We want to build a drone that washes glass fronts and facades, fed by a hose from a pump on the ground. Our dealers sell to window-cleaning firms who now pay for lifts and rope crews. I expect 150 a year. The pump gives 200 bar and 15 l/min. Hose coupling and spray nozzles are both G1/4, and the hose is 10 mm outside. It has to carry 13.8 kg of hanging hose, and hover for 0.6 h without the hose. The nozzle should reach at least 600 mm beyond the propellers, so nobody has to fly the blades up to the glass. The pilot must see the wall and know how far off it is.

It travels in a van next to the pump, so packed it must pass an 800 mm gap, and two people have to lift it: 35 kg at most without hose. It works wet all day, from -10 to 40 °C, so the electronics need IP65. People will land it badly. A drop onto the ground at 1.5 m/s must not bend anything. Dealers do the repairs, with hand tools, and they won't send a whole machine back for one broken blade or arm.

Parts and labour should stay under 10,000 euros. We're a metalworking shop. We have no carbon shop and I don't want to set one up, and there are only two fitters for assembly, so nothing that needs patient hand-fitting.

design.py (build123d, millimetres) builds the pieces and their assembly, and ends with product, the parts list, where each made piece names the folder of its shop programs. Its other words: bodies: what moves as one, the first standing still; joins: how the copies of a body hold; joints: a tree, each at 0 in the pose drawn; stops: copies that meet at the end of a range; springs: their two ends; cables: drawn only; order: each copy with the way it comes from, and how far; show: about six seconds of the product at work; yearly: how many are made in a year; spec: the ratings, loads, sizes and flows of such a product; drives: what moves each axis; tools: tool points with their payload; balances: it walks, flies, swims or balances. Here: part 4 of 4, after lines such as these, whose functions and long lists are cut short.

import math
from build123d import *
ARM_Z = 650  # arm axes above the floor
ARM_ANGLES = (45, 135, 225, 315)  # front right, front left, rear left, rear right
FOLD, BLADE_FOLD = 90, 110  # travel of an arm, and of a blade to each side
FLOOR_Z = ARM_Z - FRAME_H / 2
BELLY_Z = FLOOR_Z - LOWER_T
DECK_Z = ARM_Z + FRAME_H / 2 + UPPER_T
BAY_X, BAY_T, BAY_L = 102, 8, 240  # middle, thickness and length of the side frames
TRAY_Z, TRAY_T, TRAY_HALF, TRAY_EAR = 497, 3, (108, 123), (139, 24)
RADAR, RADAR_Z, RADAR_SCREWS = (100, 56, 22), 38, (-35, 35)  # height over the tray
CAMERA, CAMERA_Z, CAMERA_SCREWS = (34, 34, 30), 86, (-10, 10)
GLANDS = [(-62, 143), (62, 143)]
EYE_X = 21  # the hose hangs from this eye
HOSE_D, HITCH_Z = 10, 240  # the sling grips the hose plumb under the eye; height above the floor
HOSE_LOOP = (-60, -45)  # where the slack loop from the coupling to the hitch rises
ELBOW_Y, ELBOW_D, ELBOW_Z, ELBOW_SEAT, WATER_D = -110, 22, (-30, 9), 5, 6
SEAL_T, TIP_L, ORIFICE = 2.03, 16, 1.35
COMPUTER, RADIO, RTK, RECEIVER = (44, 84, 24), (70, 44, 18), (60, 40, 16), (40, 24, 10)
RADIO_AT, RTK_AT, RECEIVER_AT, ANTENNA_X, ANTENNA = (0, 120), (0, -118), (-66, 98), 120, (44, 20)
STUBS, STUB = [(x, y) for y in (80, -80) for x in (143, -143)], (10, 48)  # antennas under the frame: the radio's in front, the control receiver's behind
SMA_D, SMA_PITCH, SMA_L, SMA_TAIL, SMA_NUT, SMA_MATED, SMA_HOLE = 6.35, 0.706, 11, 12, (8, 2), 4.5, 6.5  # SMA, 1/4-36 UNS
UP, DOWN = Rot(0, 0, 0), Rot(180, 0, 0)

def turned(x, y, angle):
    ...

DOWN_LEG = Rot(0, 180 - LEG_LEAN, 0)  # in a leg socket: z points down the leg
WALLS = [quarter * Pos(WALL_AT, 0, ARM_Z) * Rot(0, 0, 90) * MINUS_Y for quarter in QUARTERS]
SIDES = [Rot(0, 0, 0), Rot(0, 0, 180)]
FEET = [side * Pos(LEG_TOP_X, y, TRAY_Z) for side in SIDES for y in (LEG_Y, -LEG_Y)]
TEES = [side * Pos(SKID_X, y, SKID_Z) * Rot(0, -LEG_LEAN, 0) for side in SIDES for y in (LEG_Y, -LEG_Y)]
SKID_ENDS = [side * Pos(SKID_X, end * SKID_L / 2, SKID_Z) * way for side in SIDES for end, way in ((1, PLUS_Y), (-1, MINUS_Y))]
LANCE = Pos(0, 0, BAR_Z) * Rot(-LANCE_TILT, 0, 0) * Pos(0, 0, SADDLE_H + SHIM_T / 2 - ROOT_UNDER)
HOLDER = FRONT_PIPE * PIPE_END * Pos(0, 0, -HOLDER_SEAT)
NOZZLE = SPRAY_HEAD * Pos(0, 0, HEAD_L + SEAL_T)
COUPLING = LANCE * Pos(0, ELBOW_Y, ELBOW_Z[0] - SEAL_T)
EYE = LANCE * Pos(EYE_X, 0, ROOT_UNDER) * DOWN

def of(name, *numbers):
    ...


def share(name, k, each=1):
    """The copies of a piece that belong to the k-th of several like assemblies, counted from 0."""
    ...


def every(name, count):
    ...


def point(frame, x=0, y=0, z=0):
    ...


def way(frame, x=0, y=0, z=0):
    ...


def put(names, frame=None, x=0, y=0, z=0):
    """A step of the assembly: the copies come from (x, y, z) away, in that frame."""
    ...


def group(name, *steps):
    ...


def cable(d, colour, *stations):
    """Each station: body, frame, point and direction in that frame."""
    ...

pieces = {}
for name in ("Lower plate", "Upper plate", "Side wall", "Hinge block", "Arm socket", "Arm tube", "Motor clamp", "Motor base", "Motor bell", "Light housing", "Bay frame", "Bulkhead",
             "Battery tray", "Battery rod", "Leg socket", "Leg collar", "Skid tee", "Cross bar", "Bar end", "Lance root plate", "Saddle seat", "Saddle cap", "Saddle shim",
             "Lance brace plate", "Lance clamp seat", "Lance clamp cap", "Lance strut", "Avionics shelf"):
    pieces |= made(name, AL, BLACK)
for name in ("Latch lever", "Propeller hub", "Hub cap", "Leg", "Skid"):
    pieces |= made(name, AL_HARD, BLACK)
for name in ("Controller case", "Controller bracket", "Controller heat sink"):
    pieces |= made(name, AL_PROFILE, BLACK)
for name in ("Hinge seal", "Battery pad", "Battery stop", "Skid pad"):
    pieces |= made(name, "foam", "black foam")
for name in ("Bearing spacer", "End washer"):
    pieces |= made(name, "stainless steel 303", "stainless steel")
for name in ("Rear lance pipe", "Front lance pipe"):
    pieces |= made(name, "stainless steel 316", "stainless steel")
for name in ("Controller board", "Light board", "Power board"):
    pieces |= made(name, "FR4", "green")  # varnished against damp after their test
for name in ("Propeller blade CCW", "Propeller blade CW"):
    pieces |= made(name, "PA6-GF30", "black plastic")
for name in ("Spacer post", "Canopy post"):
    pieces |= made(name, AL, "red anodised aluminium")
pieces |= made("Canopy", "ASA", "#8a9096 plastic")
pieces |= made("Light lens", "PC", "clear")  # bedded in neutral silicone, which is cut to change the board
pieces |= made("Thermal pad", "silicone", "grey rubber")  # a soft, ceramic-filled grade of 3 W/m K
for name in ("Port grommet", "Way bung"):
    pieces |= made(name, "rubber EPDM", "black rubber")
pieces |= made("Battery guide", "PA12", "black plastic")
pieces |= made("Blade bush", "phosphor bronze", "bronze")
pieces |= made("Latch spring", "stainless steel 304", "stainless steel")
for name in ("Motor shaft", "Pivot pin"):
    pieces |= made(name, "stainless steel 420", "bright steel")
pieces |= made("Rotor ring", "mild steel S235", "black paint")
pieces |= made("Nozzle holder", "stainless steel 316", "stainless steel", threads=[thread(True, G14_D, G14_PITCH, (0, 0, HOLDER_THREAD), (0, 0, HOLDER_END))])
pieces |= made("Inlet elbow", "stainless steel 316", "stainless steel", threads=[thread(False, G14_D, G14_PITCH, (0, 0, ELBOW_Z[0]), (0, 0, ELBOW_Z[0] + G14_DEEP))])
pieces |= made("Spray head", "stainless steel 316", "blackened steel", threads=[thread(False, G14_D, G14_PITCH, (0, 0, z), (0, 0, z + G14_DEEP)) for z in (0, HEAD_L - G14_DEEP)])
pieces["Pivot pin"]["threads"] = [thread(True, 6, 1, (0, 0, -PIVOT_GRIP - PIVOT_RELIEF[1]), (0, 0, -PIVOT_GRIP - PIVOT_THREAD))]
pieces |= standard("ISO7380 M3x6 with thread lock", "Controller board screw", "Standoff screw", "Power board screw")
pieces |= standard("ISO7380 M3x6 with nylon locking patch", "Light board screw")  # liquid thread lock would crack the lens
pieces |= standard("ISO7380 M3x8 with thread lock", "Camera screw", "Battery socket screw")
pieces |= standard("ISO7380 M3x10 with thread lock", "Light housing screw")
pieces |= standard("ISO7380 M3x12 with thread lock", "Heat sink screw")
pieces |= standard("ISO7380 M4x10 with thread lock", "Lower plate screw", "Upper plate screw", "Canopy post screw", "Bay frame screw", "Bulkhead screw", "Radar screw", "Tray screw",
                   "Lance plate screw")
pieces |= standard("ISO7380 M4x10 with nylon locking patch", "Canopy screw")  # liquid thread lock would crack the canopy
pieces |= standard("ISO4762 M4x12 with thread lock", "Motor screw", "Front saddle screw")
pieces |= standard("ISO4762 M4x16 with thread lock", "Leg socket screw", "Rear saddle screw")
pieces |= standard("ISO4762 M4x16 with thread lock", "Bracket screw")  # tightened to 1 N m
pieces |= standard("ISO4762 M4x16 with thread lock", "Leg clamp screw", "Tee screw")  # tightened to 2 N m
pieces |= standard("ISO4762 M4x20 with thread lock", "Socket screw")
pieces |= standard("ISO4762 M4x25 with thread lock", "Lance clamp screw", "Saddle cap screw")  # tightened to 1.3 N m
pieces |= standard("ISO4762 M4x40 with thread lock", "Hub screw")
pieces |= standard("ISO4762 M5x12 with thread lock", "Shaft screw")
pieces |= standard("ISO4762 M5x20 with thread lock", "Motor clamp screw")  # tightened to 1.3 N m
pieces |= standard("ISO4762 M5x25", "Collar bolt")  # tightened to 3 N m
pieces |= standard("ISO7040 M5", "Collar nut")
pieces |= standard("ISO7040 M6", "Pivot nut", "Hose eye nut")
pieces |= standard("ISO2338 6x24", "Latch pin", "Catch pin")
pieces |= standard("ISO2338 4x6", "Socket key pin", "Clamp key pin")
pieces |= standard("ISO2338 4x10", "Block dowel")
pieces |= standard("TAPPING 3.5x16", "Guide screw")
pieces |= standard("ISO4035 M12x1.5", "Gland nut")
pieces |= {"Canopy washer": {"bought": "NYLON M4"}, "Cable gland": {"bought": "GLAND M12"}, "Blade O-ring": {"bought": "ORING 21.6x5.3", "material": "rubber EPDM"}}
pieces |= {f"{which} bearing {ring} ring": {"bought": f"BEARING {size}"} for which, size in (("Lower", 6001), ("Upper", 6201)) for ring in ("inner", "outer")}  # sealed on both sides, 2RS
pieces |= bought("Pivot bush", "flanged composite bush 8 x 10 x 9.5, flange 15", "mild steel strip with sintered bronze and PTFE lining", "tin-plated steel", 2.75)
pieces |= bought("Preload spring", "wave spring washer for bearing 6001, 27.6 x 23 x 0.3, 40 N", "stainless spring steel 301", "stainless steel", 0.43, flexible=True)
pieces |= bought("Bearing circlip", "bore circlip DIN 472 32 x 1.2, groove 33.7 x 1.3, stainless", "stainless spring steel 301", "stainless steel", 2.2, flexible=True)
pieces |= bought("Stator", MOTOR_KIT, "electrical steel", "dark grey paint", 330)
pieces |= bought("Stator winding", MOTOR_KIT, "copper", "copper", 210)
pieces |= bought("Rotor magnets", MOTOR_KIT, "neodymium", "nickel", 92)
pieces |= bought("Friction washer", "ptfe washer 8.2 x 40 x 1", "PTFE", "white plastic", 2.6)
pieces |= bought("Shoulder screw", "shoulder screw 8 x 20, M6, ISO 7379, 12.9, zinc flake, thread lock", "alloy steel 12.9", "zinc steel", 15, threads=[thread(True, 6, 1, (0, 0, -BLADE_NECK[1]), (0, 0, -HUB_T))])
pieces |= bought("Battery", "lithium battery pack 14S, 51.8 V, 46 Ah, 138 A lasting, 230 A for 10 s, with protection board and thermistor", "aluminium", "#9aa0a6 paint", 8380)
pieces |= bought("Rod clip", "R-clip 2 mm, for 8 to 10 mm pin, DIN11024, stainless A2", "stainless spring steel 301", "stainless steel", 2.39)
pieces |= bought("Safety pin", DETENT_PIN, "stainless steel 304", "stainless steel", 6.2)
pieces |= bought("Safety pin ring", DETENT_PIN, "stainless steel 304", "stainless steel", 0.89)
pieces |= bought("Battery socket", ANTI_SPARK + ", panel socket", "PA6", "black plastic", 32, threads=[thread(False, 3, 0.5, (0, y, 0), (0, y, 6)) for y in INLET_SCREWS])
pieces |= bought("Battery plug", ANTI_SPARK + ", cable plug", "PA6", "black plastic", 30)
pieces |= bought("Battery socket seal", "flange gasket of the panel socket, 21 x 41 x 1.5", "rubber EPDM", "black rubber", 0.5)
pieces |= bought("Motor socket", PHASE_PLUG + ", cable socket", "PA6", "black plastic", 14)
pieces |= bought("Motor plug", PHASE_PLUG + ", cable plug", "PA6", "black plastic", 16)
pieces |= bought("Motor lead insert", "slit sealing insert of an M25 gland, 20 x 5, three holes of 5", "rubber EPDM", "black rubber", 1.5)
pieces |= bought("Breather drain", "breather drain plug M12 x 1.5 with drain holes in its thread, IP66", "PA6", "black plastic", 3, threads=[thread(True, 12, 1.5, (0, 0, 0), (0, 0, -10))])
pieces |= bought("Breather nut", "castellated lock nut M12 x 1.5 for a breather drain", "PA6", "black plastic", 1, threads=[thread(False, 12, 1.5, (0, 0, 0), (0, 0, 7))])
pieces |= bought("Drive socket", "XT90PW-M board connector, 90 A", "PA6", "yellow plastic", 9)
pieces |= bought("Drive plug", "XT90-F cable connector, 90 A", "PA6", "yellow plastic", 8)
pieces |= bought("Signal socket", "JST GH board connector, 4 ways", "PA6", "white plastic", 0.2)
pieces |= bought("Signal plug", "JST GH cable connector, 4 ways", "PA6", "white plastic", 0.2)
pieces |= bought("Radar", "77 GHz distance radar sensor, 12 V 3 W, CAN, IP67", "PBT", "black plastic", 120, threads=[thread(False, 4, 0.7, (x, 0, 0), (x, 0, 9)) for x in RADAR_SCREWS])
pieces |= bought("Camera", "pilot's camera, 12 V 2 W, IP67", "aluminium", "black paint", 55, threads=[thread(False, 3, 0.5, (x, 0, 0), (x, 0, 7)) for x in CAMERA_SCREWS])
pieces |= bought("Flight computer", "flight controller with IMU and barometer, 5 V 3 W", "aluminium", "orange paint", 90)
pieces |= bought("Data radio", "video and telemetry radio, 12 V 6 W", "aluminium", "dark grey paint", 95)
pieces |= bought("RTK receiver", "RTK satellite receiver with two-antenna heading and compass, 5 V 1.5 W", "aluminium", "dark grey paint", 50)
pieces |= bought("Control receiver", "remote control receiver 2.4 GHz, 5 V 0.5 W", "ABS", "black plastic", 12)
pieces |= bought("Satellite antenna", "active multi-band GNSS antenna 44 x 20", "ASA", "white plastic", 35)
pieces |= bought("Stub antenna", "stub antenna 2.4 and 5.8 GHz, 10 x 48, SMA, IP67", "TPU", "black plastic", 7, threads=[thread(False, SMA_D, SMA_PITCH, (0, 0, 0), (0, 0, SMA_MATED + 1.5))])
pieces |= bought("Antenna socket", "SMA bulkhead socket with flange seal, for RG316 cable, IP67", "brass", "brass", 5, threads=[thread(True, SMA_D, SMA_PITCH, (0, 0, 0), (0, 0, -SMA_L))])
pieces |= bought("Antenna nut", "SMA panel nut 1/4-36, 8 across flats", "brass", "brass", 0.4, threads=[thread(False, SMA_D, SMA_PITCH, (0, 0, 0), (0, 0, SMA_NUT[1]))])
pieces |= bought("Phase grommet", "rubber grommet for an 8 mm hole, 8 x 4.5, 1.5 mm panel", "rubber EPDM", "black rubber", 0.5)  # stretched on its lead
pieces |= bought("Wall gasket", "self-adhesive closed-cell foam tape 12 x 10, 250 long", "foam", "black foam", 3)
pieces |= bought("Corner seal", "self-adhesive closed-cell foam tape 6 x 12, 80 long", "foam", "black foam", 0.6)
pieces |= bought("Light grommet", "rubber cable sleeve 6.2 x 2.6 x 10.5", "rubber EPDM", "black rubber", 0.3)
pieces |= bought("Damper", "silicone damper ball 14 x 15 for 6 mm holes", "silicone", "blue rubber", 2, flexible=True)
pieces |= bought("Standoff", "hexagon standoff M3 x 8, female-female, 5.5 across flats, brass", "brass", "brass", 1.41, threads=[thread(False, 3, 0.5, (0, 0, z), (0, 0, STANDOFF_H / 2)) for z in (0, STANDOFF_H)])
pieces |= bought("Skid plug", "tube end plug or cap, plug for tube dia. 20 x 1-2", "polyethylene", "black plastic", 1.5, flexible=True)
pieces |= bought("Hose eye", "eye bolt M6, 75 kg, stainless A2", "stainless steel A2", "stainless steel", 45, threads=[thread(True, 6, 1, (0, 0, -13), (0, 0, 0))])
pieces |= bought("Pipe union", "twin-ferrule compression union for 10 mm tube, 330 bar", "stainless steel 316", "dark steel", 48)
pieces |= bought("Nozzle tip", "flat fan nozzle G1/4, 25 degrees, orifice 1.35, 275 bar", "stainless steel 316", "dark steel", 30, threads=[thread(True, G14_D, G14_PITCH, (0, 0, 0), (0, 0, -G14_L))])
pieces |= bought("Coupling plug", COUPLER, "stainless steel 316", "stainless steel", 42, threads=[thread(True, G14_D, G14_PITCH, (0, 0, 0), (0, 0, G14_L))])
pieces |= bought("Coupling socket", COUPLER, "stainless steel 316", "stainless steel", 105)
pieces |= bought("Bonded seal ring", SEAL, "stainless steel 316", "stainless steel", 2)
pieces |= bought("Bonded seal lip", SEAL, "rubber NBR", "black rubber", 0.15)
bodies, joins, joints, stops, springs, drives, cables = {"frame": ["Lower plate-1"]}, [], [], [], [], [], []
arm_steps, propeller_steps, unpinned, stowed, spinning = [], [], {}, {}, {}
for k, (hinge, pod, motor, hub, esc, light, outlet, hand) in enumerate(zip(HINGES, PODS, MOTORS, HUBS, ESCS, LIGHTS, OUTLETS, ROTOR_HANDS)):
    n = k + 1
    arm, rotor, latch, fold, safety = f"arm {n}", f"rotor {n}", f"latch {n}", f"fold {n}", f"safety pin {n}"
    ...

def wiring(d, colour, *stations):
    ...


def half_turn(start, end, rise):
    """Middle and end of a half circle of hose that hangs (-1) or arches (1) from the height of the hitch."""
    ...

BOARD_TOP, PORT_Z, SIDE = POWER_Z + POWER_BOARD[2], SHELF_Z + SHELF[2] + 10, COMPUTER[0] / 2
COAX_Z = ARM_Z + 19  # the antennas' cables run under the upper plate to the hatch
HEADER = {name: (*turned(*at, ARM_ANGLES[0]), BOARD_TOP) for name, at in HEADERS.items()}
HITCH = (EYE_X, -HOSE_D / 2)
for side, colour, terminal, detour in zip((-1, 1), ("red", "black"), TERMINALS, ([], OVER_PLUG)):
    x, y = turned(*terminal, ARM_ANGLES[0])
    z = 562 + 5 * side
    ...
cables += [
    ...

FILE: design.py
    wiring(2, "red", (HEADER["receiver"], (0, 0, 1)), ((-12, -44, DECK_Z + 6), (0, -1, 0)), ((-12, RTK_AT[1] + RTK[1] / 2, DECK_Z + 7), (0, -1, 0))),
    wiring(2, "grey", ((-12, COMPUTER[1] / 2, PORT_Z), (0, 1, 0)), ((-24, 68, PORT_Z - 3), (-1, 0.6, -0.3)), ((RECEIVER_AT[0] + 8, RECEIVER_AT[1] - RECEIVER[1] / 2, DECK_Z + 6), (-0.6, 1, -0.2))),
    wiring(3, "red", (HEADER["radio"], (0, 0, 1)), ((14, 44, DECK_Z + 6), (0, 1, 0)), ((14, RADIO_AT[1] - RADIO[1] / 2, DECK_Z + 7), (0, 1, 0))),
    *[wiring(2.5, "black", ((side * RTK[0] / 2, RTK_AT[1], DECK_Z + 8), (side, 0, 0)), ((side * ANTENNA_X, -ANTENNA[0] / 2, DECK_Z + 6), (0, 1, 0))) for side in (-1, 1)],
    *[wiring(2.5, "black", ((*stub, FLOOR_Z + SMA_TAIL), (0, 0, 1)), ((side * 118, 70, COAX_Z), (-side, -0.4, 0)), ((side * 42, 48, COAX_Z), (-side, 0, 0)), ((side * 26, 58, DECK_Z), (-0.2 * side, 0.6, 1)),
             ((side * 27, RADIO_AT[1] - RADIO[1] / 2, DECK_Z + 9), (0, 1, 0))) for side, stub in zip((1, -1), STUBS[:2])],
    *[wiring(2.5, "black", ((*stub, FLOOR_Z + SMA_TAIL), (0, 0, 1)), ((side * 118, -66, COAX_Z), (-side, 0.5, 0)), ((x + 18 * (side > 0), -26, COAX_Z), (-0.4 * side, 1, 0)), ((x + 4, 0, DECK_Z), (-0.2, 1, 1)),
             ((x, 30, DECK_Z + 7), (0, 1, 0)), ((x, RECEIVER_AT[1] - RECEIVER[1] / 2, DECK_Z + 5), (0, 1, 0))) for side, stub, x in zip((1, -1), STUBS[2:], (-77, -81))],
    wiring(4, "black", ((40, BAY_L / 2 + 14, TRAY_Z + TRAY_T + RADAR_Z + RADAR[1] / 2), (0, 0, 1)), ((*GLANDS[1], BELLY_Z - 22), (0, 0, 1)), ((*GLANDS[1], FLOOR_Z + 8), (0, 0, 1)),
           ((48, 112, ARM_Z + 10), (-0.5, -1, 0)), ((18, 70, ARM_Z + 12), (-0.5, -1, -0.1)), (HEADER["radar"], (0, 0, -1))),
    wiring(4, "black", ((-CAMERA[0] / 2, BAY_L / 2 + 20, TRAY_Z + TRAY_T + CAMERA_Z - 8), (-1, 0, 0)), ((*GLANDS[0], BELLY_Z - 22), (0, 0, 1)), ((*GLANDS[0], FLOOR_Z + 8), (0, 0, 1)),
           ((-48, 112, ARM_Z + 8), (0.5, -1, 0)), ((-26, 40, ARM_Z + 6), (0, -1, 0)), ((-22, 20, DECK_Z - 8), (0, 0, 1)), ((-18, 42, DECK_Z + 7), (0, 1, 0)), ((-18, RADIO_AT[1] - RADIO[1] / 2, DECK_Z + 7), (0, 1, 0))),
    cable(HOSE_D, "black", ("frame", COUPLING, (0, 0, -76), (0, 0, -1)), *half_turn((0, ELBOW_Y), HOSE_LOOP, -1), *half_turn(HOSE_LOOP, HITCH, 1),
          ("frame", UP, (*HITCH, 110), (0, 0, -1)), ("frame", UP, (EYE_X, -110, 6), (0, -1, 0))),  # the water hose, which goes on to the pump on the ground
    cable(3, "black", ("frame", EYE, (0, 0, 27), (0, 0, 1)), ("frame", UP, (EYE_X, 0, HITCH_Z), (0, 0, -1)))]  # the sling that carries the hose

joins += [[pad, "Battery tray-1", "glue"] for pad in every("Battery pad", 2)] + [["Battery stop-1", "Bulkhead-1", "glue"]]
joins += [[clip, "Battery rod-1", "snap"] for clip in every("Rod clip", 2)]
joins += [[unit, "Upper plate-1", "glue"] for unit in ("Data radio-1", "RTK receiver-1", "Control receiver-1", *every("Satellite antenna", 2))]  # double-sided foam tape
joins += [["Flight computer-1", "Avionics shelf-1", "glue"]]  # double-sided foam tape
joins += [["Battery plug-1", "Battery socket-1", "press"]]  # it latches, and is freed by hand
joins += [["Rear lance pipe-1", "Inlet elbow-1", "weld"], ["Front lance pipe-1", "Nozzle holder-1", "weld"]]  # TIG socket welds
joins += [[pipe, "Pipe union-1", "crimp"] for pipe in ("Rear lance pipe-1", "Front lance pipe-1")]  # its nuts swage ferrules onto the pipes, and can be undone


def seal(n):
    return [f"Bonded seal ring-{n}", f"Bonded seal lip-{n}"]


order = [
    *[group(f"block {k + 1}", put(f"Hinge block-{k + 1}"), put(share("Block dowel", k, 2), UP, z=-15)) for k in range(4)],
    put("Lower plate-1"), put(every("Spacer post", 8), UP, z=30), *[put(f"@block {k + 1}", UP, z=30) for k in range(4)], put(every("Lower plate screw", 24), UP, z=-20),
    put(every("Bay frame", 2), UP, z=-20), put(every("Bay frame screw", 8), UP, z=70), put(every("Standoff", 4), UP, z=70), put(every("Standoff screw", 4), UP, z=-20),
    put(every("Battery guide", 2), UP, z=-125), *[put(share("Guide screw", k, 3), side, x=25) for k, side in enumerate(SIDES)],
    put("Battery socket seal-1", UP, z=10), put("Battery socket-1", UP, z=70), put(every("Battery socket screw", 2), UP, z=-20),
    put([*every("Cable gland", 2), "Breather drain-1"], UP, z=-20), put([*every("Gland nut", 2), "Breather nut-1"], UP, z=60), put(every("Antenna socket", 4), UP, z=60), put(every("Antenna nut", 4), UP, z=-15),
    group("power", put("Power board-1"), put(every("Drive socket", 4) + every("Signal socket", 4), UP, z=15)),
    put("@power", UP, z=60), put(every("Power board screw", 4), UP, z=55),
    put(every("Side wall", 4), UP, z=60),
    group("deck", put("Upper plate-1"), put(every("Canopy post", 4), UP, z=10), put(every("Canopy post screw", 4), UP, z=-15)),
    put("@deck", UP, z=25), put(every("Upper plate screw", 24), UP, z=20),
    group("sensors", put("Bulkhead-1"), put(["Radar-1", "Camera-1"], UP, y=10), put(every("Radar screw", 2) + every("Camera screw", 2), UP, y=-15), put("Battery stop-1", UP, y=-10)),
    put("@sensors", UP, z=-125), put(every("Bulkhead screw", 4), UP, y=60),
    group("tray", put("Battery tray-1"), put(every("Leg socket", 4), UP, z=-10), put(every("Tray screw", 8), UP, z=15), put(every("Battery pad", 2), UP, z=10)),
    put("@tray", UP, z=-15), put(every("Leg socket screw", 8), UP, z=-70)]
for k, tee in enumerate(TEES):
    order += [put(f"Leg-{k + 1}", tee, z=-50), put(share("Leg clamp screw", k, 2), FEET[k] * DOWN_LEG, x=25), put(f"Leg collar-{k + 1}", tee, z=-330), put(f"Skid tee-{k + 1}", tee, z=-40)]
for k, side in enumerate(SIDES):
    order += [put(f"Skid-{k + 1}", side, y=390), put(share("Tee screw", k, 4), TEES[2 * k], x=25)]
for k, end in enumerate(SKID_ENDS):
    order += [put(f"Skid pad-{k + 1}", end, z=130), put(f"Skid plug-{k + 1}", end, z=20)]
for k, bar in enumerate((1, -1)):
    order += [group(f"cross bar {k + 1}", put(f"Cross bar-{k + 1}"), put(f"Bar end-{2 * k + 1}", UP, x=35), put(f"Bar end-{2 * k + 2}", UP, x=-35)),
              put(f"@cross bar {k + 1}", UP, y=-30 * bar), put(share("Collar bolt", k, 2), UP, y=-35 * bar), put(share("Collar nut", k, 2), UP, y=20 * bar)]

order += [
    *arm_steps,
    *[{"put": [f"Drive plug-{k + 1}", f"Signal plug-{k + 1}"], "path": [[*turned(15, 0, angle), 0], [0, 0, 20], [*turned(-70, 0, angle), 0], [0, 0, 90]]} for k, angle in enumerate(ARM_ANGLES)],  # through the hatch
    put(every("Damper", 4), UP, z=10), put("Avionics shelf-1", UP, z=60),
    group("rear pipe", put("Rear lance pipe-1"), put("Inlet elbow-1", LANCE, y=-15)),
    group("front pipe", put("Front lance pipe-1"), put("Nozzle holder-1", HOLDER, z=15), put(seal(2), HOLDER, z=20), put("Spray head-1", HOLDER, z=20), put(seal(3), HOLDER, z=10), put("Nozzle tip-1", HOLDER, z=20)),
    group("brace", put("Lance brace plate-1"), put(of("Lance clamp seat", 3, 4), LANCE, z=10), put(share("Lance plate screw", 1, 4), LANCE, z=-20)),
    group("lance", put("Lance root plate-1"), put("Hose eye-1", LANCE, z=-20), put("Hose eye nut-1", LANCE, z=15), put(of("Lance clamp seat", 1, 2), LANCE, z=10),
          put(share("Lance plate screw", 0, 4), LANCE, z=-20), put(every("Saddle shim", 2), LANCE, z=-10), put(every("Saddle seat", 4), LANCE, z=-10),
          put(every("Front saddle screw", 4) + every("Rear saddle screw", 4), LANCE, z=25),
          put(["@rear pipe"], LANCE, z=45), put(every("Lance strut", 2), LANCE, z=20), put("@brace", LANCE, z=-20),
          put(every("Lance clamp cap", 4), LANCE, z=20), put(every("Lance clamp screw", 16), LANCE, z=30)),
    put("@lance", LANCE, z=50), put(every("Saddle cap", 4), LANCE, z=-20), put(every("Saddle cap screw", 8), LANCE, z=-30),
    put("Pipe union-1", LANCE, y=30), put("@front pipe", LANCE, y=30), put(seal(1), LANCE, z=-10), put(["Coupling plug-1", "Coupling socket-1"], LANCE, z=-20),
    put(["Flight computer-1", "Data radio-1", "RTK receiver-1", "Control receiver-1", *every("Satellite antenna", 2), *every("Corner seal", 4)], UP, z=60),
    *[put(f"Wall gasket-{k + 1}", wall, z=15) for k, wall in enumerate(WALLS)],
    put("Canopy-1", UP, z=125), put(every("Canopy washer", 4), UP, z=10), put(every("Canopy screw", 4), UP, z=20),
    *propeller_steps,
    put(every("Stub antenna", 4), UP, z=-15), put("Battery-1", UP, y=-280), put("Battery rod-1", UP, x=-240), put(every("Rod clip", 2), UP, z=30), put("Battery plug-1", UP, z=-15)]

product = {
    "name": "Facade cleaning spray drone (folding quadrotor)",
    "yearly": 150,
    "pieces": pieces,
    "bodies": bodies,
    "joins": joins,
    "joints": joints,
    "stops": stops,
    "springs": springs,
    "drives": drives,
    "tools": [{"on": "Hose eye-1", "at": point(EYE, z=28), "payload_kg": 13.8}],
    "balances": True,
    # Supply rails
    #   51.8 V (58.8 V full), 138 A lasting and 230 A for 10 s: battery, 6 AWG leads, anti-spark plug, power board with its shunts, XT90 plugs, 10 AWG leads to the four controllers.
    #   12 V, twice 1 A: fused step-down converters on the power board, one for data radio and camera (0.7 A), one for the radar (0.25 A).
    #   5 V, twice 1 A: fused step-down converters on the power board, one for flight computer and control receiver (0.7 A), one for the RTK receiver (0.3 A).
    #   12 V, 0.3 A and 3.3 V, 0.1 A: made on each controller board, for its gate drivers and processor, and through a fuse and a resistor for its light.
    # Loads and signals
    #   Motors: three 10 AWG phase leads each, through a plug in the tube, from the bridge on their controller board: 52 A at rated torque, 69 A at top speed, 115 A peak.
    #     They have no brake and no encoder: the angle comes from the phase currents.
    #   Controllers: CAN and pulse throttle from the flight computer, through the power board and one grey cable an arm.
    #   Lights: a two-core cable from each controller board through the tube.
    #   Radar: 12 V and CAN from the power board, through a gland. Camera: 12 V and video from the data radio, through a gland.
    #   Antennas: two coaxial cables each to RTK receiver, data radio and control receiver. Receivers and radio: serial cables to the flight computer.
    #   Compass: in the RTK receiver, away from the battery leads; its I2C shares the receiver's grey cable to the flight computer.
    #   Stop: the remote's kill switch stops the motors, and pulling the battery plug cuts all. Water is shut off on the ground.
    "cables": cables,
    "order": order,
    "show": [{"move": unpinned, "seconds": 0.2}, {"move": stowed, "seconds": 0.6}, {"move": {f"fold {n}": FOLD for n in (1, 2, 3, 4)}, "seconds": 0.8}, {"move": {f"fold {n}": 0 for n in (1, 2, 3, 4)}, "seconds": 0.8},
             {"move": dict.fromkeys(stowed, 0), "seconds": 0.6}, {"move": dict.fromkeys(unpinned, 0), "seconds": 0.2}, {"light": True, "seconds": 0.3}, {"move": spinning, "seconds": 3.2, "steady": True}],
    "spec": {
        "grams": 26180,
        "volts": 51.8, "watts": 2900, "rpm": 2450, "run_hours": 0.6,  # in hover, without the hose
        "ip": 65, "use": "outdoor, wet", "celsius": [-10, 40],  # IP65 holds for the electronics; motors and tubes are open and drain
        "mates": [["Inlet elbow-1", "G1/4"], ["Spray head-1", "G1/4"]],
        "loads": [{"on": "Hose eye-1", "newtons": 135, "way": [0, 0, -1]}, {"on": "Nozzle tip-1", "newtons": 50, "way": way(NOZZLE, z=-1)}, {"in": "Rear lance pipe-1", "bar": 200}],
        "flows": [{"of": "water", "bar": 200, "in": point(COUPLING, z=-70), "out": point(NOZZLE, z=TIP_L - 3), "bore": 1.3}]},
}
